We want our own servo motor for the joints of our industrial robots, with a holding brake and a resolver built in. At the moment we buy this size from outside, and we're stuck with someone else's lead times. We'd make 10,000 a year, and the works cost has to stay under 180 euros. It needs 750 W at 3,000 rpm: 2.39 N m continuous and 7.17 N m peak, with a top speed of 4,500 rpm. Our drive has a 300 V link and gives 4 A continuous, 12.6 A peak. With the power off, the brake must hold the rated torque. It gets 24 V, which can sag to 21.6 V.

It bolts to our standard 80 mm frame face: a 70 H7 bore, 5 mm deep, and four M6 cap screws on a 90 mm circle, put in from the motor's side. The gear takes a 19 h6 shaft that stands 35 mm out from the face, with a 6 x 6 x 25 key and an M6 thread 15 deep in its end. Gear oil stands on that side. The shaft sees 335 N across at the middle of its free length and 167.5 N pushing inward. I want 30,000 hours from the bearings at rated speed. Behind the mounting face there are 160 mm of length. The motor can't be wider than its frame, except on one side, where it may reach 60 mm from the shaft's axis. Keep it under 4 kg. It works at up to 40 °C and must meet IP54. The robot's harness ends half a metre away in two round M16 connectors, and nobody must be able to swap them.

We wind, machine, grind, weld, cut gears, bend sheet and assemble in house. Around us are suppliers for forgings, all kinds of castings, plastics, rubber, powder metal, springs, extrusions, pressings, boards, heat treatment and coatings.

## Design

## What the joint asks for

Three demands shape the motor: torque from a fixed current, a brake that closes without power, and 160 mm of length for stator, brake and resolver together.

The bearings lie at 11.5 and 117.5 mm behind the mounting face. The 335 N acts 17.5 mm in front of it, so:

- front bearing: 335 × 135 / 106 = 427 N
- rear bearing: 335 × 29 / 106 = 92 N

## Fitting it into 160 mm

| Choice | Taken | Alternative | Why it loses |
|---|---|---|---|
| Winding | one coil on each tooth; end turns stand 7.6 mm off the core | distributed winding, about 20 mm of end turns | adds about 25 mm: 169 mm in all |
| Body | extruded tube clamped between two castings | tube and rear housing as one casting | a 1.3° core draft over 108 mm takes 2.5 mm a side; the wall beside the stator is 2 mm |
| Brake | behind the stator | behind the front seal | any oil that passes the lip reaches the friction disc |
| Resolver | frameless, 16 mm long | housed, with coupling, about 40 mm | about 168 mm in all |

The lengths are 16 for the front bracket, 60 for the frame, 48 for the rear housing and 20.5 for the cover: 144.5 mm, or 144.6 over the warning label.

M6 cap heads must pass along an 80 mm body with its screws on a 90 mm circle. Each corner is therefore relieved, with a root of R5.3 round the screw's axis. That leaves 1.7 mm of frame wall there, the thinnest place.

## Torque from 4 A, speed from 300 V

The stator has 12 teeth and the rotor 10 poles. The core is 76 across, 44 in the bore and 42 long. Each tooth carries 50 turns of 0.71 mm wire, and four coils in series make a phase.

With 0.97 T in the gap, a phase gives 2 × 200 × 0.933 × 0.97 × 0.042 × 0.022 = 0.33 V s at its peak. That is 43 V between lines for each 1,000 rpm, and 0.7 N m/A cold. With hot magnets and saturation I estimate 2.6 N m at 4 A and 7.6 N m at 12.6 A.

At 4,500 rpm the peak voltage is 43 × 4.5 × √2 = 274 V. With 56 turns it would be 307 V, above the link, so 50 turns stay.

The rotor core is two packs of 42 sheets, each with its own row of ten magnets. One pack is turned over, which sets the rows 3° apart. That is half the 6° cogging period of 12 slots and 10 poles. Ribs place the magnets and glass tape binds them.

## Getting 100 W out

At 4 A the copper loses 3 × 4² × 1.04 Ω = 50 W cold and 70 W at 125 °C. Iron, brake and friction bring the total to about 100 W. The frame is shrunk onto the core, and epoxy fills the lanes between the coils. On a 250 mm plate at 40 °C I expect about 105 °C at the frame and 125 °C in the winding. Such a frame burns a hand at a touch, so a yellow hot-surface label, 50 mm a side, is stuck on the cover's end, which stays in view when the motor is bolted on. On three of the frame's sides even its 0.1 mm would pass the 80, and on the fourth the cables would hide it. Each phase carries a 150 °C thermistor.

The shrink fit is 0.1 mm on 76, a mean hoop stress of 69,000 × 0.1 / 76 = 91 MPa. The thin corners see more, about 130 MPa by estimate.

## Holding the arm without power

Six springs press a steel armature on a friction disc, and the disc on a fixed plate. Their rate is 5.93 N/mm, so 6.8 mm of compression gives 6 × 6.8 × 5.93 = 242 N. The disc bears at a mean radius of 26.3 mm on two faces:

- friction 0.25: 242 × 2 × 0.0263 × 0.25 = 3.2 N m
- friction 0.35: 4.5 N m

Springs 10% weak still hold 0.9 × 242 × 2 × 0.0263 × 0.25 = 2.86 N m at the lower friction. With 5.6 mm of compression, 199 N, they would leave 2.36 N m, and an arm could sink on someone. The price is that the coil lifts the armature less far, which has to be tested at 21.6 V.

The disc floats on a square hub that is keyed to the shaft. Three ground spacers of 6.95 mm set the gap: 6.95 less a 3 mm disc and a 3.75 mm armature leaves 0.2. The limits on those lengths keep it between 0.15 and 0.25.

The coil takes 24² / 43 Ω = 13 W. Hot and at 21.6 V it should pull about 400 N, 1.65 times the springs' 242 N.

## Shaft, bearings and oil

The front bearing, a 6204, locates the shaft. A circlip passes the inward thrust to its inner ring, and a plate with three screws holds its outer ring. The 50 N of preload act against the inward thrust. I size for the worse case, a thrust that turns outward when the gear reverses: then they add, and the equivalent load is 0.56 × 427 + 1.92 × 217.5 = 657 N. At 12.8 kN that gives (12,800 / 657)³ = 7,400 million turns, or 41,000 h. A 6004, at 9.4 kN, reaches about 16,000 h under the same load. The rear 6002 floats, pushed forward by a wave washer.

A 20 × 35 × 6 lip seal turns its sprung side to the gear oil. Its lip runs on a hardened track behind a 20° ramp. O-rings seal the three body joints, and gaskets the two cable outlets. The joint between flange and gear has no seal in the model yet; it needs an O-ring or sealant against the oil.

## How 10,000 a year shapes the pieces

At 180 euros, body pieces milled from bar are out. The brake's iron is pressed powder: turning it would cut a 17 cm³ ring out of each.

| Pieces | Material | Process and what it asks |
|---|---|---|
| Front bracket, rear housing, cover | aluminium A380 | die-cast with draft; fits, joint faces and holes are machined |
| Frame | aluminium 6063-T6 | extruded with its screw ways, sawn, bored, painted |
| Shaft | steel C45 | turned, milled, seal track hardened, ground |
| Stator sheets (120), rotor sheets (84) | electrical steel M270-35A, M400-50A | stamped; the cheaper grade goes in the rotor |
| Bearing retainer, balance rings, resolver clamp | steel DC01, aluminium 5052-H32, stainless spring steel 301 | stamped |
| End insulators | PPS-GF40 | moulded |
| Brake bobbin, outlets | PBT-GF30 V0 | moulded |
| Slot liners | PET | die-cut, folded |
| Connection board | FR4 | four copper layers |
| Brake body, hub | sintered steel | pressed, sintered; fits turned or ground |
| Armature, brake plate | mild steel S235 | stamped, ground flat |
| Spacers | stainless steel 303 | turned, ground to length |
| Friction disc | bakelite lining | pressed, faced, broached |
| Brake springs | spring steel | coiled |
| Gaskets | rubber NBR | compression-moulded |

Magnets, bearings, seal, resolver, connectors, warning label and screws are bought.

## Wires that can't be swapped

The board joins the 24 coil ends in star. The phase, brake and earth cores leave through one 7 mm hole in the rear housing to splices under the power outlet. The thermistors share the resolver's cable. An eight-way plug under the cover lets it come off with its cable. The two M16 connectors differ in pins and keys, and the earth pin makes first.

## Built on its rotor

1. Wind the stator, solder the board, shrink on the frame and pot.
2. Press the front bracket, with its bearing, onto the rotor and fit the circlip. Lower the stator over the rotor.
3. Slide the closed brake onto the hub and press on the rear bearing. Slip the housing over both and tighten four M4 × 75 screws into the bracket, then three M3 screws into the brake.
4. Fit the resolver, turn its stator to zero against direct current in the winding, and clamp it.
5. Fit cover, warning label and cables, then the seal, which can also be changed from outside, and the key.

## Verdicts

| Target | Verdict |
|---|---|
| 2.39 N m continuous at 40 °C | to be tested; 2.6 estimated |
| 7.17 N m peak | to be tested; 7.6 estimated |
| 4,500 rpm | not shown: 274 V at no load, on an estimated 0.97 T, leaves 26 V for the winding's drop, which is to be worked out; torque there to be tested |
| Brake holds 2.39 N m | met by calculation: 3.2 at friction 0.25, and 2.86 with springs 10% weak; the lining's friction and the springs' force are to be tested |
| Brake opens at 21.6 V | to be tested |
| Mounting face and shaft | 70 h7 pilot, holes on 90, key and thread met; the shaft is 19 h6 only from 3.2 mm out, beyond the seal, so the gear's hub must be checked to end short of that |
| 160 mm length; 60 mm to the side | met: 144.6 and 52.1 |
| 80 mm frame; 4 kg | 80 square before paint and the general ±0.3 mm, so the drawing must cap the width at 80; mass met, 3.62 kg |
| Shaft loads | shaft met by calculation: 335 N × 22 mm / 673 mm³ = 11 MPa of bending at the circlip's groove, 55 with a notch factor of 5, against about 250 for C45 in fatigue; the bearing's plate, about 35 MPa by estimate, must still be worked out with its clamping over 0.2 mm of proud ring |
| 30,000 h bearings | fatigue life met, 41,000 h; near 105 °C ordinary grease falls short, so a high-temperature one must be specified and its life tested |
| IP54 | to be tested |
| Harness at 0.5 m; connectors can't be swapped | met: cables of about 0.7 m; different pins and keys |
| 180 euros | not costed, which must be done before release; castings, stampings and powder parts serve it |

Weak spots:

- The winding runs at 10 A/mm², and the temperatures rest on estimated thermal resistances. At 105 °C the NBR gaskets are past the 100 °C or so that they stand for long: they must change to FKM, and the O-rings be ordered in it.
- The braked shaft rocks by about 0.6°: 0.45° from 0.08 mm of play on the hub, the rest from the armature's 0.1 mm on its spacers.
- The brake has no wear adjustment. It lifts up to about 0.33 mm by estimate, 0.05 less than with 199 N springs, and less still if the powder isn't a soft-magnetic grade. From a new gap of 0.25 that leaves 0.08 mm for wear, so the wear from emergency stops has to be worked out.
- A potted stator can't be rewound; it is replaced with its frame.

design.py (build123d, millimetres) builds the pieces and their assembly, and ends with product, the parts list, where each made piece names the folder of its shop programs. Its other words: bodies: what moves as one, the first standing still; joins: how the copies of a body hold; joints: a tree, each at 0 in the pose drawn; after: joints that move first; stops: copies that meet at the end of a range; springs: their two ends; cables: drawn only; order: each copy with the way it comes from, and how far; show: about six seconds of the product at work; part_of: the larger machine; in_place: wound, tied or threaded where it sits; yearly: how many are made in a year; spec: the ratings, loads, sizes and flows of such a product; drives: what moves each axis; tolerances: datums, sizes and fits that matter, by piece. Part 1 of 3:

FILE: design.py
"""Robot servo motor: 80 mm frame, 750 W, 12 slots and 10 poles, with holding brake and resolver.

Pieces on the motor's axis are built along z, which points from the shaft's tip to the cover;
their -x is the outlet side and their -y the underside.
"""

import functools
import math

from build123d import *


# ---------------------------------------------------------------- body
SQUARE = 80
RELIEF_AT = 26.5  # walls of the corner reliefs, from the axis
RELIEF_R = 5.3  # about the flange holes, so that ISO 4762 M6 heads pass along the body
RIB_R = 3
BRACKET_L = 16
FRAME_L = 60
HOUSING_L = 48
COVER_L = 20.5
STOCK = 0.5  # left on cast faces that are machined
LEAD_IN = 0.4
CAST_R = 1  # inside corners of the castings

FRAME_AT = BRACKET_L  # stations, from the flange face
HOUSING_AT = FRAME_AT + FRAME_L
COVER_AT = HOUSING_AT + HOUSING_L

BODY_SCREWS = [(i * 35.5, j * 22.5) for i in (-1, 1) for j in (-1, 1)]
COVER_SCREWS = [(i * 22.5, j * 36) for i in (-1, 1) for j in (-1, 1)]
PITCH = {2: 0.4, 3: 0.5, 4: 0.7, 6: 1}
CLEARANCE = {2: 2.3, 3: 3.4, 4: 4.5}

REGISTER_D = 76  # both ends of the frame
COVER_REGISTER_D = 75
MOUTH_D, COVER_MOUTH_D = 72, 71  # inside the spigots
RIB_CORE_D, RIB_CORE_AT = 6, (22.1, 35.6)  # a core in each top and bottom rib
SPIGOT_L, SPIGOT_PLAY = 3.5, 0.03
ORING_CORD = 1
ORING_AT, ORING_GROOVE_W, ORING_GROOVE_DEPTH = 0.9, 1.5, 0.75  # groove, from the joint face; 25% of squeeze

# ---------------------------------------------------------------- front bracket
FLANGE_T = 7.5
FLANGE_CORNER_D = 105
FLANGE_PCD = 90
FLANGE_HOLE_D = 6.6
HOLE_BREAK = 0.4  # at both mouths of the flange holes
SPOT_FACE_D, SPOT_FACE_DEPTH = 10.6, 0.2  # seats behind the flange for ISO 4762 M6 heads
PILOT_D = 70
PILOT_H = 3
PILOT_RELIEF = 0.3
BRACKET_DRAFT = 1.5
CORE_DRAFT = 2.5
SEAL_OD, SEAL_W = 35, 6  # seal 20 x 35 x 6 in a metal case with a cap, DIN 3761 form C
SEAL_AT = -3.2
SEAL_EDGE = 2.5  # the lip's edge, behind the cap's face; its steep, sprung side faces the gearbox's oil
SEAL_SHEET, SEAL_HEEL_D, SEAL_DISH = 0.6, 24, 1  # the case's back carries the lip, and is dished clear of the circlip
SEAL_STOP_D = 32
FRONT_BEARING = (20, 47, 14, 28.6)  # 6204: bore, outside, width, over the inner ring
FRONT_BEARING_AT = 4.5
FRONT_BOSS_D = 52.5
RETAINER_T, RETAINER_D, RETAINER_BORE = 2, 63.5, 41.5
RETAINER_PCR, RETAINER_ANGLES, RETAINER_THREAD_DEPTH = 27, (0, 120, 240), 7.5
RETAINER_NIP = 0.2  # the outer ring stands so far proud of its boss, and the retainer clamps it
RETAINER_AT = FRONT_BEARING_AT + FRONT_BEARING[2]
FRONT_BOSS_END = RETAINER_AT - RETAINER_NIP
BRACKET_FLOOR = 3
BRACKET_RIBS, BRACKET_RIB_T, BRACKET_RIB_H = 6, 3, 10
BODY_THREAD_DEPTH = 10
CORED_LEAD_D, CORED_LEAD_DEPTH = 3.1, 11.8  # cast starts for the tapped holes

# ---------------------------------------------------------------- stator
# At 750 W the motor loses about 100 W. On a 250 mm plate in air of 40 C the frame reaches about 105 C, and the potted winding 125 C.
SHEET = 0.35
SHEETS = 120
STACK_L = SHEETS * SHEET
STACK_AT = 30
STACK_MID = STACK_AT + STACK_L / 2
STACK_END = STACK_AT + STACK_L
STATOR_D = REGISTER_D
STATOR_GRIP = 0.1  # shrunk in; the frame outgrows the core by 0.06 when hot
STATOR_BORE = 44
TEETH = 12
TOOTH_W = 5.4
TOOTH_NECK = 23.3  # where the flank meets the tip, along the tooth
FIRST_TOOTH = 195  # degrees; a slot lies toward the outlet
SLOT_FLOOR = 34.3
SLOT_MOUTH, SLOT_MOUTH_AT = 2.6, 22.8
SLOT_R = 0.6
NOTCH_ANGLES, NOTCH_W, NOTCH_DEPTH, NOTCH_R = range(45, 360, 90), 3.1, 1.1, 0.25  # behind teeth; they clock the sheets and take the welds
FRAME_VOID_D = 73  # as extruded
FRAME_PORT_D = 4.6  # extruded ways for the body screws

INSULATOR_T = 2.8  # with the liner's edge, 3 of creepage from the wire to the core
INSULATOR_D, INSULATOR_BORE = 71.4, 44.6
INSULATOR_FLAT = 0.5  # the gate is sunk on it, so that its vestige stays inside the rim and clears the housing's spigot
INSULATOR_LIP_T, INSULATOR_LIP_H = 1.3, 5.5  # inner lips; heights are from the core
INSULATOR_POST_T, INSULATOR_POST_H, INSULATOR_GAP = 1.3, 8, 12.6  # outer posts, which carry the board
LINER_T, LINER_SHORT = 0.25, 0.2  # its lips end short of the slot's mouth
LINER_L = STACK_L + 2 * INSULATOR_T
COIL_FROM, COIL_KNEE, COIL_TO = 23.7, 33.1, 34.1  # along the tooth; beyond the knee it follows the slot's floor
COIL_LAST_BUILD = 1.2
NEEDLE_LANE = 2.2  # between neighbours in a slot, for a winding needle of 2
WIRE_D, TURNS = 0.71, 50  # 24 mm2 over the enamel in a coil side of 36; 43 V at 1000 rpm; hot, 2.6 N m at 4 A and 7.6 N m at 12.6 A
COIL_TAILS, TAIL_OUT = (25.8, 31.3), 0.4  # start and finish, along the tooth; cut off so far above the board
BOARD_T = 1.6
BOARD_D, BOARD_BORE = 70.4, 36
BOARD_NOTCH_W, BOARD_NOTCH_AT = 8, 26.5
BOARD_AT = STACK_END + INSULATOR_POST_H
BOARD_TOP = BOARD_AT + BOARD_T
TAIL_HOLE_D, LEAD_HOLE_D = 1, 1.3
LEAD_PAD_R, LEAD_PADS = 23, {"U": 194, "V": 180, "W": 166}
THERMISTOR_W, THERMISTOR_L, THERMISTOR_R = 3.4, 11, 28.5  # over its sleeve
THERMISTOR_WALL = 0.5  # the sleeve is reinforced insulation between the winding and the sensor's circuit
THERMISTOR_END = STACK_END + 5.5  # the bead lies deep in the slot, and the sleeve runs out between the end turns
THERMISTOR_SLOTS = {"V": 90, "W": 150, "U": 210}  # each lies between two coils of its phase
RESIN_COVER = 0.7  # over the end turns and the solder joints
RESIN_TOP = BOARD_TOP + TAIL_OUT + RESIN_COVER
RESIN_BORE, RESIN_NECK_D = 44.2, 35
RESIN_DRAFT = 1.2  # round the rear end, which stands in the housing's mouth
RESIN_NOTCH_AT, RESIN_PAD_H = 29, 1  # the leads come out in a notch, from under a pad
POWER_CORE_D, THIN_CORE_D, SIGNAL_CORE_D = 1.4, 1, 0.8
LEAD_AT = BOARD_TOP + POWER_CORE_D / 2

# ---------------------------------------------------------------- rotor
SHAFT_D, SHAFT_OUT = 19, 35  # 19 h6 x 35 with a DIN 6885 key; both keyways are 6 N9
SHAFT_ANGLE = 270  # where the key points
SHAFT_THREAD, SHAFT_THREAD_DEPTH = 6, 15
KEY_W, KEY_L, KEYWAY_DEPTH = 6, 25, 3.5
HUB_KEY_L = 12
BEARING_GRIP = 0.01  # k5 journals
SEAL_RAMP = 1.4  # leads the lip onto its track at 20 degrees
SEAL_TRACK_AT = SEAL_AT + SEAL_RAMP
COLLAR_D = 26
CORE_SEAT_D, CORE_GRIP = 22, 0.06  # knurled
HUB_SEAT_D, HUB_GRIP = 18, 0.03
BRAKE_NECK_D = 17.8  # the hub passes over it
NUT_THREAD, NUT_PITCH, NUT_H, NUT_AF = 8, 1, 4, 13
NUT_RELIEF_D, NUT_RELIEF_W = 6.6, 2
CENTRE_DEPTH = 2.4  # centre hole in the rear end
SHAFT_CLIPS = {20: (1.2, 19, 4, 2.6, 2, 4, 3.6), 15: (1, 14.3, 3.6, 2.2, 1.7, 3.4, 3.3)}  # DIN 471: thickness, groove, lug, back, hole, lug width, gap
ROTOR_CORE_D = 36
ROTOR_SHEET, PACK_SHEETS = 0.5, 42  # one pack under each row of magnets
PEGS, PEG_D, PEG_H, PEG_R, PEG_GRIP = 5, 2, 0.25, 15.5, 0.02  # half-sheared; they lock the sheets into packs in the die
TAB_W, TAB_H, TAB_PLAY, TAB_GROOVE_DEPTH = 3, 1, 0.05, 1.3  # clocks each pack on the shaft
POLES = 10
MAGNET_T, MAGNET_EDGE, MAGNET_ANGLE = 3.4, 1.8, 32
MAGNET_L = PACK_SHEETS * ROTOR_SHEET
MAGNET_SKEW = 3  # half a cogging period between the rows
ROTOR_RIB_W, ROTOR_RIB_H, ROTOR_RIB_R = 1.1, 0.6, 0.25  # place the magnets
BINDING_T = 0.2
BALANCE_D, BALANCE_T = 42, 2.5
BALANCE_HOLE_D = 3
TAPE_W, TAPE_T, TAPE_OVER = 11.5, 0.2, 0.8

# ---------------------------------------------------------------- rear housing
HOUSING_DRAFT = 0.7
LUG_T = 5.5
SCREW_GROOVE_R = 3.8
HOUSING_CORE_DRAFT = 1.3
BRAKE_FLOOR = 36.2  # this and the rest from the housing's front face
BRAKE_PILOT_L, HOUSING_WALL = 2, 4
REAR_BEARING = (15, 32, 9, 20.4)  # 6002
REAR_FLOAT = 0.8  # before the floating bearing; lengths and heat take 0.3 of it at most
REAR_BEARING_IN = BRAKE_FLOOR + REAR_FLOAT
WAVE_OD, WAVE_ID, WAVE_T, WAVE_H = 31.6, 25, 0.35, 1.7  # height as fitted; 50 N, and 35 to 60 over the lengths' limits
WAVE_PRESS = 0.4  # drawn so far into bearing and floor; free, it is 2.6 high
BEARING_FLOOR = REAR_BEARING_IN + REAR_BEARING[2] + WAVE_H
RESOLVER_FLOOR = BEARING_FLOOR + 1.2
REAR_STOP_D, REAR_BOSS_D = 25, 43
COVER_THREAD_DEPTH = 7  # through, into the ribs' cores
WIRE_HOLE_D, WIRE_HOLE_AT = 7, 4.5
EARTH_R, EARTH_ANGLE, EARTH_BOSS_H = 30, 222, 3
FLOOR_WAY_D, FLOOR_WAY_R = CLEARANCE[3], 32.2  # for the earth core and the thermistor pair
BOSS_D = 7

# ---------------------------------------------------------------- brake
# Six springs press with 242 N on two faces at a radius of 26.3: 4.5 N m at a friction of 0.35, and 3.2 at 0.25.
# At 120 C and 21.6 V the coil pulls 400 N across the new gap and 280 N across 0.3; it lifts the armature up to 0.33.
BRAKE_D, BRAKE_PRESSED_D, BRAKE_L, BRAKE_BORE = 69, 69.5, 17.7, 20
BRAKE_PLAY = 0.04
WINDOW_IN_D, WINDOW_OUT_D = 34, 53
BRAKE_PCR, SPACER_PCR = 30.5, 31.5  # springs and brake screws; spacers
SPRING_ANGLES = range(15, 360, 60)
SPACER_ANGLES = (105, 225, 345)
MOUNT_ANGLES = (45, 165, 285)
BRAKE_THREAD_DEPTH = 7.5
LEAD_SLOT_W, LEAD_SLOT_DEPTH, LEAD_GROOVE_AT = 3.4, 4.5, 30.5
LEAD_NOTCH_W, LEAD_NOTCH_AT = 6, 29
BRAKE_GAP = 0.2  # 0.15 to 0.25 within the limits of spacer, disc and armature
ARMATURE_T, ARMATURE_BORE = 3.75, BRAKE_BORE
DISC_T, DISC_D, DISC_PLAY, DISC_STOCK = 3, 57, 0.08, 0.2
DISC_TRACK_D, DISC_RELIEF = 48, 0.4  # only the rim outside this circle bears
DISC_BOSS_D, DISC_BOSS_H = 38, 2.5  # in the plate's bore; it lengthens the hub's drive
PLATE_T, PLATE_BORE = 2.3, 42
BRAKE_SHEET_D = 68.6  # armature and plate
SPACER_D, SPACER_BORE, SPACER_PLAY = 5, 3.2, 0.1
SPACER_L = DISC_T + ARMATURE_T + BRAKE_GAP
SPRING_D, SPRING_WIRE, SPRING_COILS, SPRING_FREE, SPRING_FITTED = 4.8, 0.8, 11, 20.4, 13.6
SPRING_POCKET_D = 5.1
BOBBIN_WALL, BOBBIN_L, BOBBIN_PLAY, BOBBIN_DRAFT = 1.2, 13.2, 0.2, 0.6
BOBBIN_ROOT_R = BOBBIN_WALL / 2  # between barrel and flanges
BRAKE_COIL_D = 52  # a flat on the flanges, as far in, takes the gate
HUB_AF, HUB_CORNER_D, HUB_L, HUB_KEYWAY = 26, 33, 13, 2.8
HUB_CLEAR = 1.2  # to the armature; lengths take 0.35 of it at most
HUB_LEAD_IN, HUB_LAND, DISC_LEAD_IN = 0.5, 0.15, 0.5

BRAKE_AT = HOUSING_AT + BRAKE_FLOOR - BRAKE_L  # the pole face
ARMATURE_AT = BRAKE_AT - BRAKE_GAP - ARMATURE_T
DISC_AT = ARMATURE_AT - DISC_T
PLATE_AT = DISC_AT - PLATE_T
HUB_END = ARMATURE_AT - HUB_CLEAR
HUB_AT = HUB_END - HUB_L
REAR_BEARING_AT = HOUSING_AT + REAR_BEARING_IN

# ---------------------------------------------------------------- resolver and cover
RESOLVER_D, RESOLVER_L, RESOLVER_BORE = 37, 16, 9.52  # size 15
RESOLVER_RIM, RESOLVER_CASE_D = 3, 34.6
RESOLVER_ROTOR_D, RESOLVER_ROTOR_L = 20, 12
RESOLVER_AT = HOUSING_AT + RESOLVER_FLOOR
CLAMP_T, CLAMP_D, CLAMP_PCR, CLAMP_ANGLES = 0.8, 53, 22.5, (15, 135, 255)
CLAMP_BORE, CLAMP_TAB_W, CLAMP_TAB_AT = 38.4, 5, 17.45
CLAMP_PINCH = 0.25  # the resolver's rim stands so far proud, and springs the clamp's tabs
REAR_BOSS_END = RESOLVER_FLOOR + RESOLVER_RIM - CLAMP_PINCH
CLAMP_THREAD_DEPTH = 6.5
NUT_AT = RESOLVER_AT + RESOLVER_ROTOR_L
SHAFT_END = NUT_AT + NUT_H + 0.3
LINK_WAYS, LINK_PITCH, LINK_T, LINK_L, LINK_R = 8, 1.25, 4.4, 8, 29.5  # the plug and socket under the cover

COVER_SQUARE = 78.8  # the housing's rear end
COVER_EAR_W, COVER_EAR_T, COVER_EAR_R = 51.8, 5, 2.5
EAR_BLEND_R = 5  # into the dome
DOME_DRAFT, DOME_R, COVER_WALL = 2, 7, 2
PAD_W, PAD_R, PAD_BLEND_R = 34, 1.8, 1.5
PAD_FACE = 39.3  # milled, from the axis
SIGNAL_HOLE_D, SIGNAL_HOLE_AT = 6, 12.5
LABEL_SIDE, LABEL_CORNER_R, LABEL_T = 50, 2, 0.1  # hot-surface warning on the cover's flat end

# ---------------------------------------------------------------- outlets; each is built round its wire hole, x along the motor, z outward
GASKET_T, GASKET_SQUEEZE = 1.5, 0.3
SLEEVE_WALL, SLEEVE_GRIP = 0.9, 0.3  # the gasket lines and seals the wire hole
GASKET_GAP = GASKET_T - GASKET_SQUEEZE
OUTLET_WALL, OUTLET_DRAFT = 1.5, 3
OUTLET_CORNER_R, OUTLET_ROOF_R = 1, OUTLET_WALL / 2  # inside, between the walls and under the roof
OUTLET_SCREW, OUTLET_EAR_T, OUTLET_THREAD_DEPTH = 2, 2.2, 3.2  # the holes are blind
FOOT_PLAY = 0.1  # a foot under each screw sets the gasket's squeeze
LIMITER_D, LIMITER_BORE = 3.2, 2.2  # a brass sleeve takes the pull of each power outlet screw
SPLICE_D, SPLICE_L, SPLICE_AT, SPLICE_PITCH = 2.6, 5.5, -8.5, 3.2
POWER_CABLE_D, SIGNAL_CABLE_D = 7, 6
FERRULE_WALL, FERRULE_COLLAR, FERRULE_COLLAR_H = 0.5, 0.5, 0.45
FERRULE_PLAY = 0.03  # in its slot
FERRULE_INSIDE = OUTLET_WALL + 0.15 + FERRULE_COLLAR
POWER_OUTLET = dict(
    half=[(-13, 5.2), (-15.5, 7.5), (-15.5, 12.5), (5, 12.5)], height=10.9, bevel=1.4,
    screw_at=(0, 10), notch=2.8, root=0.7, foot=2.5, screw_hole=LIMITER_D, hole=WIRE_HOLE_D, sleeve=4.1, seat_draft=HOUSING_DRAFT,
    cable=POWER_CABLE_D, cable_at=(-13, 0, 4.7), cable_way=180,
)
SIGNAL_OUTLET = dict(
    half=[(-8, 5.5), (-0.5, 13), (6.8, 13)], height=9.9, bevel=0.4,
    screw_at=(3, 10.8), notch=2.3, root=0.3, foot=2.1, screw_hole=CLEARANCE[OUTLET_SCREW], hole=SIGNAL_HOLE_D, sleeve=3, seat_draft=0,
    cable=SIGNAL_CABLE_D, cable_at=(-4.6, 8.9, 4.2), cable_way=135,
)

# ---------------------------------------------------------------- connectors, M16 x 0.75 couplers with pins
PLUG_D, PLUG_THREAD_D, PLUG_PITCH = 19, 16, 0.75
PLUG_THREAD_L, PLUG_SHELL_L, PLUG_L = 6.5, 27.5, 44.5
PLUG_MOUTH_D, PLUG_INSERT_L, PLUG_CUP = 13, 16, 6
PLUG_FLAT_AF, PLUG_FLAT_AT, PLUG_FLAT_L = 17.5, 13.5, 7.5
PLUG_TAIL_D, PLUG_TAIL_L, PLUG_TAIL_AF = 16.5, 7, 16
CONTACT_L, CONTACT_SET_BACK, EARTH_LEAD = 13, 1.8, 1.2  # the earth pin makes first
POWER_PIN_D, SIGNAL_PIN_D = 1.25, 1
# Pins as radius and angle, and keys by their angle: neither plug goes into the other's socket
PHASE_PINS, EARTH_PIN, BRAKE_PINS, POWER_KEYS = [(4, a) for a in (110, 180, 250)], (0, 0), [(4, -20), (4, 20)], (65, 295)
SIGNAL_PINS, SIGNAL_KEYS = [(3.7, a) for a in range(0, 360, 45)], (22.5,)
POWER_PLUG = (38.7, -117.8, 3.5, 55)  # mouth x and y, heading, roll
SIGNAL_PLUG = (25.5, -90.8, -6.5, 122)

SPRING_WASHER, EARTH_WASHER = (4.1, 7, 1.2), (3.1, 5.6, 1)  # DIN 7980 M4 and M3


# ================================================================ shared sketches and features
def tan(degrees):
    return math.tan(math.radians(degrees))


def polar(radius, degrees):
    return radius * math.cos(math.radians(degrees)), radius * math.sin(math.radians(degrees))


def circle_of(radius, angles):
    return [polar(radius, a) for a in angles]


def outline(points):
    """A closed outline; a point's third number rounds that corner."""
    area = sum(p[0] * q[1] - q[0] * p[1] for p, q in zip(points, [*points[1:], points[0]]))
    with BuildSketch() as sketch:
        Polygon(*[p[:2] for p in (points if area > 0 else points[::-1])], align=None)
        for x, y, radius in (p for p in points if len(p) > 2 and p[2]):
            fillet(sketch.vertices().sort_by_distance((x, y, 0))[0], radius)
    return sketch.face()


def half_section(points):
    """Radius and station pairs, to be revolved about z."""
    return Plane.XZ * outline(points)


def beyond(contour, r, z):
    """The stock between a turned contour and the corner (r, z)."""
    return half_section([*contour, (r, contour[-1][1]), (r, z), (contour[0][0], z)])


def inside(contour):
    """The stock between a bored contour and the axis."""
    return half_section([*contour, (0, contour[-1][1]), (0, contour[0][1])])


def ring_section(inner_d, outer_d, z0, z1):
    return half_section([(inner_d / 2, z0), (outer_d / 2, z0), (outer_d / 2, z1), (inner_d / 2, z1)])


def drill_depth(d, thread_depth):
    """Down to the drill's point, under a blind thread."""
    return thread_depth + 2 * PITCH[d] + 0.3 * (d - PITCH[d])


def tapped_hole(d, depth):
    """A blind tapped hole that runs from the origin toward -z."""
    core, tip = (d - PITCH[d]) / 2, drill_depth(d, depth)
    with BuildPart() as hole:
        revolve(half_section([(0, 1), (d / 2, 1), (d / 2, -depth), (core, -depth), (core, 0.6 * core - tip), (0, -tip)]), Axis.Z)
    return hole.part


def body_corners():
    """The square with its four corner reliefs, as corners with their radii."""
    half = SQUARE / 2
    corner = [(half, RELIEF_AT, RIB_R), (RELIEF_AT, RELIEF_AT, RELIEF_R), (RELIEF_AT, half, RIB_R)]
    points = []
    for _ in range(4):
        points += corner
        corner = [(-y, x, r) for x, y, r in corner]
    return points


def body_section(z):
    return Pos(0, 0, z) * outline(body_corners())


def rib_cores(z):
    """Keep the four plain ribs from being lumps."""
    with BuildSketch(Plane.XY.offset(z)) as cores:
        with GridLocations(2 * RIB_CORE_AT[0], 2 * RIB_CORE_AT[1], 2, 2):
            Circle(RIB_CORE_D / 2)
    return cores.sketch


def spigot_contour(d, face, way):
    """From the spigot's end to the joint face and out over it; way is the side on which it stands."""
    r, end = (d - SPIGOT_PLAY) / 2, face + way * SPIGOT_L
    return [(r - LEAD_IN, end), (r, end - way * 1.5 * LEAD_IN), (r, face), (0.62 * SQUARE, face)]


def oring_groove(d, face, way):
    """Root diameter and the two flanks."""
    return d - 2 * ORING_GROOVE_DEPTH, *sorted(face + way * z for z in (ORING_AT, ORING_AT + ORING_GROOVE_W))


def groove_section(root_d, z0, z1):
    return ring_section(root_d, root_d + 4, z0, z1)


# ================================================================ front bracket; origin on the flange face
SEAL_FLOOR = SEAL_AT + SEAL_W
RETAINER_SCREWS = circle_of(RETAINER_PCR, RETAINER_ANGLES)
FLANGE_HOLES = circle_of(FLANGE_PCD / 2, range(45, 360, 90))
PILOT_CONTOUR = [
    (SEAL_STOP_D / 2, -PILOT_H), (PILOT_D / 2 - LEAD_IN, -PILOT_H), (PILOT_D / 2, LEAD_IN - PILOT_H), (PILOT_D / 2, -1.5),
    (PILOT_D / 2 - PILOT_RELIEF, -0.9), (PILOT_D / 2 - PILOT_RELIEF, 0), (FLANGE_CORNER_D / 2 + 1, 0),
]
SEAL_BORE = [(SEAL_OD / 2 + 0.25, -PILOT_H), (SEAL_OD / 2, 0.7 - PILOT_H), (SEAL_OD / 2, SEAL_FLOOR), (SEAL_STOP_D / 2 - 1, SEAL_FLOOR)]
FRONT_BEARING_BORE = [
    (RETAINER_D / 2 + 0.5, FRONT_BOSS_END), (FRONT_BEARING[1] / 2 + LEAD_IN, FRONT_BOSS_END), (FRONT_BEARING[1] / 2, FRONT_BOSS_END - 1.5 * LEAD_IN), (FRONT_BEARING[1] / 2, FRONT_BEARING_AT),
    (SEAL_STOP_D / 2, FRONT_BEARING_AT), (SEAL_STOP_D / 2, SEAL_FLOOR - 1),
]
FRONT_SPIGOT = spigot_contour(REGISTER_D, BRACKET_L, 1)
FRONT_GROOVE = oring_groove(REGISTER_D, BRACKET_L, 1)


@functools.cache
def front_bracket_casting():
    """As it leaves the die, which parts behind the flange."""
    lean, end, top = tan(CORE_DRAFT), BRACKET_L + SPIGOT_L, FRONT_BOSS_END + STOCK
    pilot, spigot, boss, pocket = PILOT_D / 2 + STOCK, REGISTER_D / 2 + STOCK, FRONT_BOSS_D / 2, MOUTH_D / 2
    seal, seat, stop = SEAL_OD / 2 - STOCK, FRONT_BEARING[1] / 2 - STOCK, SEAL_STOP_D / 2 - STOCK
    with BuildSketch(Plane.XY.offset(FLANGE_T)) as flange:
        Rectangle(SQUARE, SQUARE)
        Circle(FLANGE_CORNER_D / 2, mode=Mode.INTERSECT)
    with BuildPart() as casting:
        with BuildSketch(Plane.XY.offset(FLANGE_T)):  # the body blends into the flange's back
            Circle(SQUARE)
        extrude(amount=-1)
        extrude(body_section(FLANGE_T), BRACKET_L - FLANGE_T + STOCK, taper=BRACKET_DRAFT)
        fillet(casting.faces().filter_by(Plane.XY).sort_by(Axis.Z)[1].inner_wires()[0].edges(), CAST_R)
        extrude(flange.sketch, BRACKET_L, mode=Mode.INTERSECT)
        extrude(flange.sketch, -FLANGE_T - STOCK, taper=BRACKET_DRAFT)
        chamfer(casting.faces().sort_by(Axis.Z)[0].edges(), STOCK + LEAD_IN)
        revolve(half_section([(0, -PILOT_H - STOCK), (pilot, -PILOT_H - STOCK), (pilot + 0.25, 0), (pilot, FLANGE_T), (spigot + 0.25, BRACKET_L), (spigot, end), (0, end)]), Axis.Z)
        revolve(half_section([(0, end + 1), (0, BRACKET_FLOOR), (pocket - lean * (end - BRACKET_FLOOR), BRACKET_FLOOR), (pocket + lean, end + 1)]), Axis.Z, mode=Mode.SUBTRACT)
        revolve(half_section([(0, BRACKET_FLOOR), (boss + lean * (top - BRACKET_FLOOR), BRACKET_FLOOR), (boss, top), (0, top)]), Axis.Z)
        with BuildSketch(Plane.XY.offset(BRACKET_FLOOR)):  # bosses for the retainer
            with Locations(*RETAINER_SCREWS):
                Circle(BOSS_D / 2 + 0.4)
        extrude(amount=top - BRACKET_FLOOR, taper=CORE_DRAFT)
        with BuildSketch(Plane.XY.offset(BRACKET_FLOOR - 1)):  # ribs tie the bearing boss to the wall
            with PolarLocations((boss + pocket) / 2, BRACKET_RIBS, 180 / BRACKET_RIBS):
                Rectangle(pocket - boss + 2, BRACKET_RIB_T + 0.5)
        extrude(amount=BRACKET_RIB_H + 1, taper=CORE_DRAFT)
        in_pocket = [e for e in casting.edges() if math.hypot(e.center().X, e.center().Y) < pocket and BRACKET_FLOOR - 0.1 < e.center().Z < BRACKET_L]
        fillet([e for e in in_pocket if (e.geom_type != GeomType.LINE or abs((e % 0).Z) < 0.5) and e.is_interior], CAST_R)
        revolve(inside([
            (seal, -PILOT_H - 1), (seal - 0.4, SEAL_FLOOR - STOCK), (stop, SEAL_FLOOR - STOCK), (stop, FRONT_BEARING_AT + STOCK),
            (seat - lean * (top - FRONT_BEARING_AT), FRONT_BEARING_AT + STOCK, 1), (seat + lean, top + 1),
        ]), Axis.Z, mode=Mode.SUBTRACT)
        with BuildSketch(Plane.XY.offset(BRACKET_L + STOCK)):
            with Locations(*BODY_SCREWS):
                Circle(CORED_LEAD_D / 2)
        extrude(amount=-CORED_LEAD_DEPTH, taper=CORE_DRAFT, mode=Mode.SUBTRACT)
        extrude(rib_cores(BRACKET_L + STOCK), BRACKET_FLOOR - BRACKET_L - STOCK, taper=CORE_DRAFT, mode=Mode.SUBTRACT)
    return casting.part


def make_front_bracket():
    with BuildPart() as bracket:
        add(front_bracket_casting())
        revolve(beyond([(0, -PILOT_H), *PILOT_CONTOUR[1:]], SQUARE, -10), Axis.Z, mode=Mode.SUBTRACT)
        revolve(beyond(FRONT_SPIGOT, SQUARE, 30), Axis.Z, mode=Mode.SUBTRACT)
        revolve(groove_section(*FRONT_GROOVE), Axis.Z, mode=Mode.SUBTRACT)
        revolve(inside(SEAL_BORE[:-1]), Axis.Z, mode=Mode.SUBTRACT)
        revolve(inside([(FRONT_BEARING_BORE[0][0], FRONT_BOSS_END + 2), *FRONT_BEARING_BORE]), Axis.Z, mode=Mode.SUBTRACT)
        with Locations(Plane.XY.offset(FRONT_BOSS_END)), Locations(*RETAINER_SCREWS):
            add(tapped_hole(3, RETAINER_THREAD_DEPTH), mode=Mode.SUBTRACT)
        with Locations(Plane.XY.offset(BRACKET_L)), Locations(*FLANGE_HOLES):
            CounterBoreHole(FLANGE_HOLE_D / 2, SPOT_FACE_D / 2, BRACKET_L - FLANGE_T + SPOT_FACE_DEPTH, BRACKET_L + 1)
        mouths = [e for e in bracket.edges(Select.LAST).filter_by(GeomType.CIRCLE) if math.isclose(e.radius, FLANGE_HOLE_D / 2)]
        chamfer(mouths, HOLE_BREAK)
        with Locations(Plane.XY.offset(BRACKET_L)), Locations(*BODY_SCREWS):
            add(tapped_hole(4, BODY_THREAD_DEPTH), mode=Mode.SUBTRACT)
    return bracket.part


def make_bearing_retainer():
    with BuildPart() as retainer:
        with BuildSketch():
            Circle(RETAINER_D / 2)
            Circle(RETAINER_BORE / 2, mode=Mode.SUBTRACT)
            with Locations(*RETAINER_SCREWS):
                Circle(CLEARANCE[3] / 2, mode=Mode.SUBTRACT)
        extrude(amount=RETAINER_T)
    return retainer.part


# ================================================================ frame; origin on its front face
FRAME_SHOULDER = STACK_AT - FRAME_AT
STATOR_SEAT = [(REGISTER_D / 2 + LEAD_IN, FRAME_L), (REGISTER_D / 2, FRAME_L - 2 * LEAD_IN), (REGISTER_D / 2, FRAME_SHOULDER), (FRAME_VOID_D / 2 - 1, FRAME_SHOULDER)]
FRONT_REGISTER = [(REGISTER_D / 2 + LEAD_IN, 0), (REGISTER_D / 2, 2 * LEAD_IN), (REGISTER_D / 2, SPIGOT_L + 0.5), (FRAME_VOID_D / 2 - 0.5, SPIGOT_L + 2)]


def make_frame():
    with BuildPart() as frame:
        extrude(body_section(0), FRAME_L)
        Hole(FRAME_VOID_D / 2)
        for bore in (STATOR_SEAT, FRONT_REGISTER):
            revolve(inside(bore), Axis.Z, mode=Mode.SUBTRACT)
        with Locations(*BODY_SCREWS):
            Hole(FRAME_PORT_D / 2)
    return frame.part


# ================================================================ rear housing; origin on its front face
HOUSING_SPIGOT = spigot_contour(REGISTER_D, 0, -1)
HOUSING_GROOVE = oring_groove(REGISTER_D, 0, -1)
COVER_SPIGOT = spigot_contour(COVER_REGISTER_D, HOUSING_L, 1)
COVER_GROOVE = oring_groove(COVER_REGISTER_D, HOUSING_L, 1)
POCKET_FLOOR = BRAKE_FLOOR + HOUSING_WALL
BRAKE_SEAT = [
    (BRAKE_D / 2 + LEAD_IN, BRAKE_FLOOR - BRAKE_PILOT_L), (BRAKE_D / 2, BRAKE_FLOOR - BRAKE_PILOT_L + LEAD_IN), (BRAKE_D / 2, BRAKE_FLOOR),
    (REAR_BEARING[1] / 2 + LEAD_IN, BRAKE_FLOOR), (REAR_BEARING[1] / 2, BRAKE_FLOOR + 1.5 * LEAD_IN), (REAR_BEARING[1] / 2, BEARING_FLOOR),
    (REAR_STOP_D / 2, BEARING_FLOOR), (REAR_STOP_D / 2, RESOLVER_FLOOR + 1),
]
RESOLVER_SEAT = [(RESOLVER_D / 2 + 0.3, REAR_BOSS_END), (RESOLVER_D / 2, REAR_BOSS_END - 0.3), (RESOLVER_D / 2, RESOLVER_FLOOR), (REAR_STOP_D / 2 - 1, RESOLVER_FLOOR)]
BOSS_FACE_R = CLAMP_PCR + BOSS_D / 2 + 2
POWER_SCREWS = [side * POWER_OUTLET["screw_at"][1] for side in (-1, 1)]


@functools.cache
def rear_housing_casting():
    """As it leaves the die, which parts at the front face."""
    lean, deep, end, top = tan(CORE_DRAFT), tan(HOUSING_CORE_DRAFT), HOUSING_L + SPIGOT_L, REAR_BOSS_END + STOCK
    front, rear, mouth, pocket, boss = REGISTER_D / 2 + STOCK, COVER_REGISTER_D / 2 + 0.35, MOUTH_D / 2, COVER_MOUTH_D / 2, REAR_BOSS_D / 2
    ledge, brake, seat, stop, resolver = BRAKE_FLOOR - BRAKE_PILOT_L, BRAKE_D / 2 - STOCK, REAR_BEARING[1] / 2 - STOCK, REAR_STOP_D / 2 - STOCK, RESOLVER_D / 2 - STOCK
    with BuildPart() as casting:
        extrude(body_section(-STOCK), HOUSING_L + 2 * STOCK, taper=HOUSING_DRAFT)
        revolve(half_section([(0, -SPIGOT_L), (front, -SPIGOT_L), (front + 0.2, 0), (rear + 0.2, LUG_T), (rear + 0.2, HOUSING_L), (rear, end), (0, end)]), Axis.Z)
        for x, y in BODY_SCREWS:  # open grooves behind the screw lugs
            i, j = math.copysign(1, x), math.copysign(1, y)
            near, far = (x - i * SCREW_GROOVE_R, y - j * SCREW_GROOVE_R), (x + i * 10, y + j * 10)
            groove = outline([(*near, SCREW_GROOVE_R), (far[0], near[1]), far, (near[0], far[1])])
            extrude(Pos(0, 0, LUG_T) * groove, HOUSING_L, taper=-HOUSING_DRAFT, mode=Mode.SUBTRACT)
        extrude(rib_cores(-STOCK), HOUSING_L + STOCK - COVER_THREAD_DEPTH, taper=HOUSING_DRAFT, mode=Mode.SUBTRACT)
        with BuildSketch(Plane.XY.offset(HOUSING_L + STOCK)):  # the cores' tips reach through to the other half
            with Locations(*COVER_SCREWS):
                Circle((3 - PITCH[3]) / 2)
        extrude(amount=-COVER_THREAD_DEPTH - 1, taper=1, mode=Mode.SUBTRACT)
        revolve(half_section([(0, end + 1), (0, POCKET_FLOOR), (pocket - lean * (end - POCKET_FLOOR), POCKET_FLOOR, CAST_R), (pocket + lean, end + 1)]), Axis.Z, mode=Mode.SUBTRACT)
        root = boss + lean * (top - POCKET_FLOOR)
        revolve(half_section([(0, BRAKE_FLOOR), (root + 2, BRAKE_FLOOR), (root + 2, POCKET_FLOOR), (root, POCKET_FLOOR, 1.5), (boss, top), (0, top)]), Axis.Z)
        with BuildSketch(Plane.XY.offset(POCKET_FLOOR)):  # bosses for the resolver clamp
            with Locations(*circle_of(CLAMP_PCR, CLAMP_ANGLES)):
                Circle(BOSS_D / 2 + 0.4)
        extrude(amount=top - POCKET_FLOOR, taper=CORE_DRAFT)
        with BuildSketch(Plane.XY.offset(POCKET_FLOOR)):  # boss for the earth screw
            with Locations(Rot(0, 0, EARTH_ANGLE)), Locations((EARTH_R + 1, 0)):
                SlotOverall(BOSS_D + 2, BOSS_D)
        extrude(amount=EARTH_BOSS_H, taper=2 * CORE_DRAFT)
        revolve(inside([
            (mouth + deep, -SPIGOT_L - 1), (mouth - deep * (ledge + SPIGOT_L), ledge), (brake, ledge), (brake - 0.2, BRAKE_FLOOR - STOCK),
            (seat, BRAKE_FLOOR - STOCK), (seat - 0.6, BEARING_FLOOR - STOCK, 1), (stop, BEARING_FLOOR - STOCK), (stop, RESOLVER_FLOOR + STOCK),
            (resolver - 0.3, RESOLVER_FLOOR + STOCK), (resolver + 0.1, top + 1),
        ]), Axis.Z, mode=Mode.SUBTRACT)
    return casting.part


def make_rear_housing():
    with BuildPart() as housing:
        add(rear_housing_casting())
        revolve(beyond(HOUSING_SPIGOT, SQUARE, -10), Axis.Z, mode=Mode.SUBTRACT)
        revolve(beyond(COVER_SPIGOT, SQUARE, 60), Axis.Z, mode=Mode.SUBTRACT)
        for groove in (HOUSING_GROOVE, COVER_GROOVE):
            revolve(groove_section(*groove), Axis.Z, mode=Mode.SUBTRACT)
        revolve(inside(BRAKE_SEAT), Axis.Z, mode=Mode.SUBTRACT)
        revolve(inside([(BOSS_FACE_R, REAR_BOSS_END + 2), (BOSS_FACE_R, REAR_BOSS_END), *RESOLVER_SEAT[:-1]]), Axis.Z, mode=Mode.SUBTRACT)
        with Locations(*BODY_SCREWS):
            Hole(CLEARANCE[4] / 2, LUG_T + 1)
        with Locations(Plane.XY.offset(HOUSING_L)), Locations(*COVER_SCREWS):
            Hole(3 / 2, COVER_THREAD_DEPTH + 1.5)
        with Locations(Plane.XY.offset(REAR_BOSS_END)), Locations(*circle_of(CLAMP_PCR, CLAMP_ANGLES)):
            add(tapped_hole(3, CLAMP_THREAD_DEPTH), mode=Mode.SUBTRACT)
        with BuildSketch(Plane.XY.offset(BRAKE_FLOOR)):  # brake screws, earth screw and wires
            with Locations(*circle_of(BRAKE_PCR, MOUNT_ANGLES)):
                Circle(CLEARANCE[3] / 2)
            with Locations(polar(EARTH_R, EARTH_ANGLE)):
                Circle(3 / 2)
            with Locations((-FLOOR_WAY_R, 0)):
                Circle(FLOOR_WAY_D / 2)
        extrude(amount=HOUSING_WALL + EARTH_BOSS_H, mode=Mode.SUBTRACT)
        with BuildSketch(Plane.YZ.offset(-SQUARE / 2)):  # under the power outlet
            with Locations((0, WIRE_HOLE_AT)):
                Circle(WIRE_HOLE_D / 2)
        extrude(amount=8, mode=Mode.SUBTRACT)
        with Locations(*[Plane((-SQUARE / 2, y, WIRE_HOLE_AT), z_dir=(-1, 0, 0)) for y in POWER_SCREWS]):
            add(tapped_hole(OUTLET_SCREW, OUTLET_THREAD_DEPTH), mode=Mode.SUBTRACT)
    return housing.part


# ================================================================ resolver cover; origin on its front face
COVER_BORE = [(COVER_REGISTER_D / 2 + LEAD_IN, 0), (COVER_REGISTER_D / 2, 2 * LEAD_IN), (COVER_REGISTER_D / 2, SPIGOT_L + 0.5), (COVER_REGISTER_D / 2 - 1.5, SPIGOT_L + 1.5)]
SIGNAL_SCREWS = [(side * SIGNAL_OUTLET["screw_at"][1], SIGNAL_HOLE_AT + SIGNAL_OUTLET["screw_at"][0]) for side in (-1, 1)]


@functools.cache
def resolver_cover_casting():
    """As it leaves the die, which parts at the front face."""
    lean, outer, inner = tan(DOME_DRAFT), COVER_SQUARE / 2 - 0.1, COVER_REGISTER_D / 2 - STOCK
    with BuildPart() as casting:
        with BuildSketch(Plane.XY.offset(-STOCK)):  # the outlet's pad
            with Locations((-PAD_FACE / 2 - 0.8, 0)):
                RectangleRounded(PAD_FACE, PAD_W + 1, PAD_R + 1.2)
        extrude(amount=COVER_L + STOCK - 0.2, taper=BRACKET_DRAFT)
        fillet(casting.faces().sort_by(Axis.Z)[-1].edges(), PAD_R)
        with BuildSketch(Plane.XY.offset(-STOCK)):  # ears for the screws
            RectangleRounded(COVER_EAR_W, COVER_SQUARE, COVER_EAR_R)
        extrude(amount=COVER_EAR_T + STOCK, taper=BRACKET_DRAFT)
        revolve(half_section([(0, -STOCK), (outer, -STOCK), (outer - lean * COVER_L, COVER_L, DOME_R), (0, COVER_L)]), Axis.Z)
        fillet([e for e in casting.edges(Select.NEW) if e.center().Z > 0 and abs(e.center().Y) < PAD_W / 2 + 1], PAD_BLEND_R)
        fillet([e for e in casting.edges() if 0 < e.center().Z < COVER_EAR_T - 1 and COVER_EAR_W / 2 < abs(e.center().Y) < COVER_SCREWS[-1][1] - 2], EAR_BLEND_R)
        revolve(inside([(inner + lean, -STOCK - 1), (inner - lean * (COVER_L - COVER_WALL), COVER_L - COVER_WALL, DOME_R)]), Axis.Z, mode=Mode.SUBTRACT)
    return casting.part


def make_resolver_cover():
    with BuildPart() as cover:
        add(resolver_cover_casting())
        split(bisect_by=Plane.XY)
        split(bisect_by=Plane.YZ.offset(-PAD_FACE))
        revolve(inside(COVER_BORE), Axis.Z, mode=Mode.SUBTRACT)
        with Locations(*COVER_SCREWS):
            Hole(CLEARANCE[3] / 2, COVER_EAR_T + 1)
        with BuildSketch(Plane.YZ.offset(-PAD_FACE)):
            with Locations((0, SIGNAL_HOLE_AT)):
                Circle(SIGNAL_HOLE_D / 2)
        extrude(amount=9, mode=Mode.SUBTRACT)
        with Locations(*[Plane((-PAD_FACE, *p), z_dir=(-1, 0, 0)) for p in SIGNAL_SCREWS]):
            add(tapped_hole(OUTLET_SCREW, OUTLET_THREAD_DEPTH), mode=Mode.SUBTRACT)
    return cover.part


def make_warning_label():
    """A triangle, point up; origin on the cover's end."""
    with BuildPart() as label:
        extrude(outline([(*p, LABEL_CORNER_R) for p in circle_of(LABEL_SIDE / math.sqrt(3), (90, 210, 330))]), LABEL_T)
    return label.part


# ================================================================ stator
HALF_PITCH = 180 / TEETH
TOOTH_ANGLES = [FIRST_TOOTH + k * 360 / TEETH for k in range(TEETH)]
SLOT_ANGLES = [a - HALF_PITCH for a in TOOTH_ANGLES]


def slot_corners():
    """One side of the slot that lies on +x, from the bore to the floor."""
    c, s = polar(1, HALF_PITCH)
    neck = (TOOTH_NECK * c + TOOTH_W / 2 * s, TOOTH_NECK * s - TOOTH_W / 2 * c)
    floor = (SLOT_FLOOR, neck[1] + (SLOT_FLOOR - neck[0]) * s / c)
    return [(STATOR_BORE / 2 - 1, SLOT_MOUTH / 2, 0), (SLOT_MOUTH_AT, SLOT_MOUTH / 2, 0), (*neck, SLOT_R), (*floor, SLOT_R)]


def both_sides(half):
    return [*half, *[(x, -y, *rest) for x, y, *rest in reversed(half)]]


def toothed_ring(outer_d, bore):
    with BuildSketch() as ring:
        Circle(outer_d / 2)
        Circle(bore / 2, mode=Mode.SUBTRACT)
        with PolarLocations(0, TEETH):
            add(outline(both_sides(slot_corners())), mode=Mode.SUBTRACT)
    return ring.sketch


def make_stator_lamination():
    with BuildPart() as lamination:
        with BuildSketch():
            add(toothed_ring(STATOR_D + STATOR_GRIP, STATOR_BORE))
            with PolarLocations(STATOR_D / 2, len(NOTCH_ANGLES), NOTCH_ANGLES[0]):
                RectangleRounded(2 * NOTCH_DEPTH, NOTCH_W, NOTCH_R, mode=Mode.SUBTRACT)
        extrude(amount=SHEET)
    return lamination.part


def insulator_posts():
    """A wall round the coils, open over each slot."""
    inner, outer, lean = INSULATOR_D / 2 - INSULATOR_POST_T, INSULATOR_D / 2, tan(1) * (INSULATOR_POST_H - INSULATOR_T)
    with BuildPart() as posts:
        revolve(half_section([(inner, INSULATOR_T), (outer, INSULATOR_T), (outer - 2 * lean, INSULATOR_POST_H), (inner + lean, INSULATOR_POST_H)]), Axis.Z)
        with BuildSketch(Plane.XY.offset(INSULATOR_T)):
            with PolarLocations(inner, TEETH):
                Rectangle(5, INSULATOR_GAP)
        extrude(amount=INSULATOR_POST_H, taper=-1, mode=Mode.SUBTRACT)
    return posts.part


def make_end_insulator():
    with BuildPart() as insulator:
        extrude(toothed_ring(INSULATOR_D, INSULATOR_BORE), INSULATOR_T)
        with BuildSketch(Plane.XY.offset(INSULATOR_T)):  # lips keep the wire out of the bore
            add(toothed_ring(INSULATOR_D, INSULATOR_BORE))
            Circle(INSULATOR_BORE / 2 + INSULATOR_LIP_T, mode=Mode.INTERSECT)
        extrude(amount=INSULATOR_LIP_H - INSULATOR_T)
        add(insulator_posts())
        split(bisect_by=Plane.YZ.offset(INSULATOR_D / 2 - INSULATOR_FLAT), keep=Keep.BOTTOM)
    return insulator.part


def make_slot_liner():
    _, mouth, neck, floor = slot_corners()
    wall = outline(both_sides([mouth, neck, floor]))
    with BuildPart() as liner:
        with BuildSketch():
            add(wall)
            add(offset(wall, -LINER_T, kind=Kind.INTERSECTION, mode=Mode.PRIVATE), mode=Mode.SUBTRACT)
            along = (Vector(*neck[:2]) - Vector(*mouth[:2])).normalized()
            tip, across = Vector(*mouth[:2]) + along * LINER_SHORT, Vector(along.Y, -along.X)
            add(outline(both_sides([tuple(tip - across)[:2], tuple(tip + across)[:2]])), mode=Mode.SUBTRACT)  # open toward the bore
        extrude(amount=LINER_L / 2, both=True)
    return liner.part


COIL_CORE_W, COIL_BEND = TOOTH_W + 2 * LINER_T, 0.3


def coil_build(u):
    """The winding's thickness at u along the tooth, from the liner to the needle's lane."""
    return u * tan(HALF_PITCH) - NEEDLE_LANE / 2 / math.cos(math.radians(HALF_PITCH)) - COIL_CORE_W / 2


@functools.cache
def coil_block():
    """The coil's outside, with its two tails, on the tooth that lies on +x; origin in the middle of the core."""
    with BuildPart() as block:
        for u, build in ((COIL_FROM, coil_build(COIL_FROM)), (COIL_KNEE, coil_build(COIL_KNEE)), (COIL_TO, COIL_LAST_BUILD)):
            with BuildSketch(Plane.YZ.offset(u)):
                RectangleRounded(COIL_CORE_W + 2 * build, LINER_L + 2 * build, COIL_BEND + build)
        loft(ruled=True)
        with BuildSketch(Plane.XY.offset(LINER_L / 2 + 1)):
            with Locations(*[(u, 0) for u in COIL_TAILS]):
                Circle(WIRE_D / 2)
        extrude(amount=BOARD_TOP + TAIL_OUT - STACK_MID - LINER_L / 2 - 1)
    return block.part


def make_stator_coil():
    with BuildPart() as coil:
        add(coil_block())
        with BuildSketch(Plane.YZ):
            RectangleRounded(COIL_CORE_W, LINER_L, COIL_BEND)
        extrude(amount=STATOR_D, mode=Mode.SUBTRACT)
    return coil.part


def thermistor_block(wall=0):
    """So far inside the sleeve's outside, which fills the needle's lane; origin on the end where the leads come out."""
    with BuildPart() as block:
        with BuildSketch():
            RectangleRounded(THERMISTOR_W - 2 * wall, NEEDLE_LANE - 2 * wall, 0.8 - wall)
        extrude(amount=wall - THERMISTOR_L)
    return block.part


def make_thermistor():
    return thermistor_block(THERMISTOR_WALL)


def make_thermistor_sleeve():
    with BuildPart() as sleeve:
        add(thermistor_block())
        add(make_thermistor(), mode=Mode.SUBTRACT)
    return sleeve.part


def board_outline():
    with BuildSketch() as ring:
        Circle(BOARD_D / 2)
        Circle(BOARD_BORE / 2, mode=Mode.SUBTRACT)
        with Locations((-BOARD_NOTCH_AT - BOARD_NOTCH_W, 0)):  # the way for the leads
            SlotOverall(2 * BOARD_NOTCH_W, BOARD_NOTCH_W, mode=Mode.SUBTRACT)
    return ring.sketch


def make_connection_board():
    with BuildPart() as board:
        with BuildSketch():
            add(board_outline())
            with Locations(*[polar(r, a) for r in COIL_TAILS for a in TOOTH_ANGLES]):
                Circle(TAIL_HOLE_D / 2, mode=Mode.SUBTRACT)
            with Locations(*circle_of(LEAD_PAD_R, LEAD_PADS.values())):
                Circle(LEAD_HOLE_D / 2, mode=Mode.SUBTRACT)
        extrude(amount=BOARD_T)
    return board.part


THERMISTOR_PLACES = [Rot(0, 0, a) * Pos(THERMISTOR_R, 0, THERMISTOR_END) for a in THERMISTOR_SLOTS.values()]
PHASE_LEADS = [(polar(LEAD_PAD_R, a), (-RESIN_NOTCH_AT, y)) for a, y in zip(LEAD_PADS.values(), (-2.4, 0, 2.4))]  # along the board, from pad to notch

def make_stator_potting():
    """Cast under vacuum round a mandrel: it fills the lanes, covers the end turns and the board, and ties the front turns to the frame. Origin on the flange face."""
    front, rear = STACK_AT - INSULATOR_T, STACK_END + INSULATOR_T
    bore, neck, rim, frame = RESIN_BORE / 2, RESIN_NECK_D / 2, INSULATOR_D / 2, FRAME_VOID_D / 2
    nose = [(u, front - coil_build(u) - RESIN_COVER) for u in (bore, COIL_KNEE)]
    with BuildPart() as potting:
        revolve(half_section([*nose, (frame, nose[1][1]), (frame, STACK_AT), (rim, STACK_AT), (rim, front), (bore, front)]), Axis.Z)
        revolve(half_section([(bore, rear), (rim, rear), (rim - tan(RESIN_DRAFT) * (RESIN_TOP - rear), RESIN_TOP), (neck, RESIN_TOP), (neck, BOARD_AT - RESIN_COVER), (bore, BOARD_AT - 2 * RESIN_COVER)]), Axis.Z)
        with BuildSketch(Plane.XY.offset(front)):  # the lanes
            with PolarLocations((bore + SLOT_FLOOR - LINER_T) / 2, TEETH):
                Rectangle(SLOT_FLOOR - LINER_T - bore, SLOT_MOUTH - 0.1)
        extrude(amount=LINER_L)
        with BuildSketch(Plane.XY.offset(RESIN_TOP)):  # the pad over the leads
            add(outline(both_sides([(-RESIN_NOTCH_AT, BOARD_NOTCH_W / 2 + 1), (2.5 - LEAD_PAD_R, BOARD_NOTCH_W, 1)])))
        extrude(amount=RESIN_PAD_H)
        with Locations(Pos(-RESIN_NOTCH_AT, 0, BOARD_AT)):
            Box(BOARD_NOTCH_W, BOARD_NOTCH_W - 1, 10, align=(Align.MAX, Align.CENTER, Align.MIN), mode=Mode.SUBTRACT)
        with Locations(*[Pos(0, 0, STACK_MID) * Rot(0, 0, a) for a in TOOTH_ANGLES]):
            add(coil_block(), mode=Mode.SUBTRACT)
        with Locations(Pos(0, 0, STACK_AT) * Rot(180, 0, 0), Pos(0, 0, STACK_END)):
            add(make_end_insulator(), mode=Mode.SUBTRACT)
        with Locations(*THERMISTOR_PLACES):
            add(thermistor_block(), mode=Mode.SUBTRACT)
        with BuildSketch(Plane.XY.offset(BOARD_AT)):
            add(board_outline())
        extrude(amount=BOARD_T, mode=Mode.SUBTRACT)
    return potting.part


# ================================================================ rotor; the shaft's origin lies on the flange face, its keys on +x
COLLAR_END = STACK_AT - BALANCE_T
FRONT_JOURNAL_D, REAR_JOURNAL_D = FRONT_BEARING[0] + BEARING_GRIP, REAR_BEARING[0] + BEARING_GRIP
RESOLVER_SEAT_D = RESOLVER_BORE - 0.02
THREAD_AT = NUT_AT - NUT_RELIEF_W + 0.4
HUB_KEY_AT = HUB_AT + HUB_L / 2
TAB_GROOVE_W, TAB_GROOVE_AT = TAB_W + TAB_PLAY, STACK_AT - TAB_W / 2 - 0.5
CLIP_AT = {20: FRONT_BEARING_AT - SHAFT_CLIPS[20][0], 15: REAR_BEARING_AT + REAR_BEARING[2]}
SHAFT_GROOVES = {d: (SHAFT_CLIPS[d][1], z - 0.1 * (d == 20), z + SHAFT_CLIPS[d][0] + 0.1 * (d != 20)) for d, z in CLIP_AT.items()}  # root, flanks


def shaft_nose(stock=0):
    """From the tip to the collar; stock is what the grinder takes off a side."""
    tip, journal = SHAFT_D / 2 + stock, FRONT_JOURNAL_D / 2 + stock
    return [
        (tip - 0.6, -SHAFT_OUT), (tip, 0.6 - SHAFT_OUT), (tip, SEAL_AT), (journal, SEAL_TRACK_AT), (journal, RETAINER_AT),
        (COLLAR_D / 2 - 0.3, RETAINER_AT), (COLLAR_D / 2, RETAINER_AT + 0.3), (COLLAR_D / 2, COLLAR_END),
    ]


def shaft_tail(stock=0):
    """From the rear end to the collar."""
    steps = [
        (NUT_THREAD, SHAFT_END, 0.7), (RESOLVER_SEAT_D + 2 * stock, THREAD_AT, 0.3), (REAR_JOURNAL_D + 2 * stock, RESOLVER_AT, 0.4),
        (BRAKE_NECK_D, REAR_BEARING_AT, 0.2), (HUB_SEAT_D + HUB_GRIP + 2 * stock, HUB_END + LEAD_IN, None), (CORE_SEAT_D + CORE_GRIP, HUB_AT, 0.6),
    ]
    points = []
    for (d, z, edge), (_, shoulder, _) in zip(steps, [*steps[1:], (0, COLLAR_END, 0)]):
        lead_in = [(d / 2 - edge, z), (d / 2, z - edge)] if edge else [(d / 2, z - LEAD_IN)]  # with no edge, a cone from the step before
        points += [*lead_in, (d / 2, shoulder)]
    return [*points, (COLLAR_D / 2, COLLAR_END)]


def make_shaft():
    with BuildPart() as shaft:
        revolve(half_section([(0, -SHAFT_OUT), *shaft_nose(), *shaft_tail()[-2::-1], (CENTRE_DEPTH * tan(30), SHAFT_END), (0, SHAFT_END - CENTRE_DEPTH)]), Axis.Z)
        for groove in (*SHAFT_GROOVES.values(), (NUT_RELIEF_D, THREAD_AT, THREAD_AT + NUT_RELIEF_W)):
            revolve(groove_section(*groove), Axis.Z, mode=Mode.SUBTRACT)
        for d, middle, length in ((SHAFT_D, -SHAFT_OUT, 2 * KEY_L), (HUB_SEAT_D, HUB_KEY_AT, HUB_KEY_L)):
            with BuildSketch(Plane.YZ.offset(d / 2 - KEYWAY_DEPTH)):
                with Locations((0, middle)):
                    SlotOverall(length, KEY_W, rotation=90)
            extrude(amount=KEY_W, mode=Mode.SUBTRACT)
        with BuildSketch(Plane.YZ.offset(CORE_SEAT_D / 2 - TAB_GROOVE_DEPTH)):  # for the packs' tabs, open toward the hub
            with Locations((0, (TAB_GROOVE_AT + HUB_END) / 2)):
                SlotOverall(HUB_END - TAB_GROOVE_AT, TAB_GROOVE_W, rotation=90)
        extrude(amount=2 * TAB_GROOVE_DEPTH, mode=Mode.SUBTRACT)
        with Locations(Pos(0, 0, -SHAFT_OUT) * Rot(180, 0, 0)):
            add(tapped_hole(SHAFT_THREAD, SHAFT_THREAD_DEPTH), mode=Mode.SUBTRACT)
    return shaft.part


POLE_AT = MAGNET_SKEW / 2  # from the tab: a pack that is turned over lies a whole skew from the other
PEG_PLACES = circle_of(PEG_R, [POLE_AT + k * 360 / PEGS for k in range(PEGS)])


def make_rotor_lamination():
    with BuildPart() as lamination:
        with BuildSketch():
            Circle(ROTOR_CORE_D / 2)
            with PolarLocations(ROTOR_CORE_D / 2, POLES, POLE_AT + 180 / POLES):
                RectangleRounded(2 * ROTOR_RIB_H, ROTOR_RIB_W, ROTOR_RIB_R)
            Circle(CORE_SEAT_D / 2, mode=Mode.SUBTRACT)
            with Locations((CORE_SEAT_D / 2, 0)):
                RectangleRounded(2 * TAB_H, TAB_W, ROTOR_RIB_R)
        extrude(amount=ROTOR_SHEET)
        for level, d, mode in ((ROTOR_SHEET, PEG_D, Mode.ADD), (0, PEG_D - PEG_GRIP, Mode.SUBTRACT)):  # a peg above, a pit below
            with BuildSketch(Plane.XY.offset(level)):
                with Locations(*PEG_PLACES):
                    Circle(d / 2)
            extrude(amount=PEG_H, mode=mode)
    return lamination.part
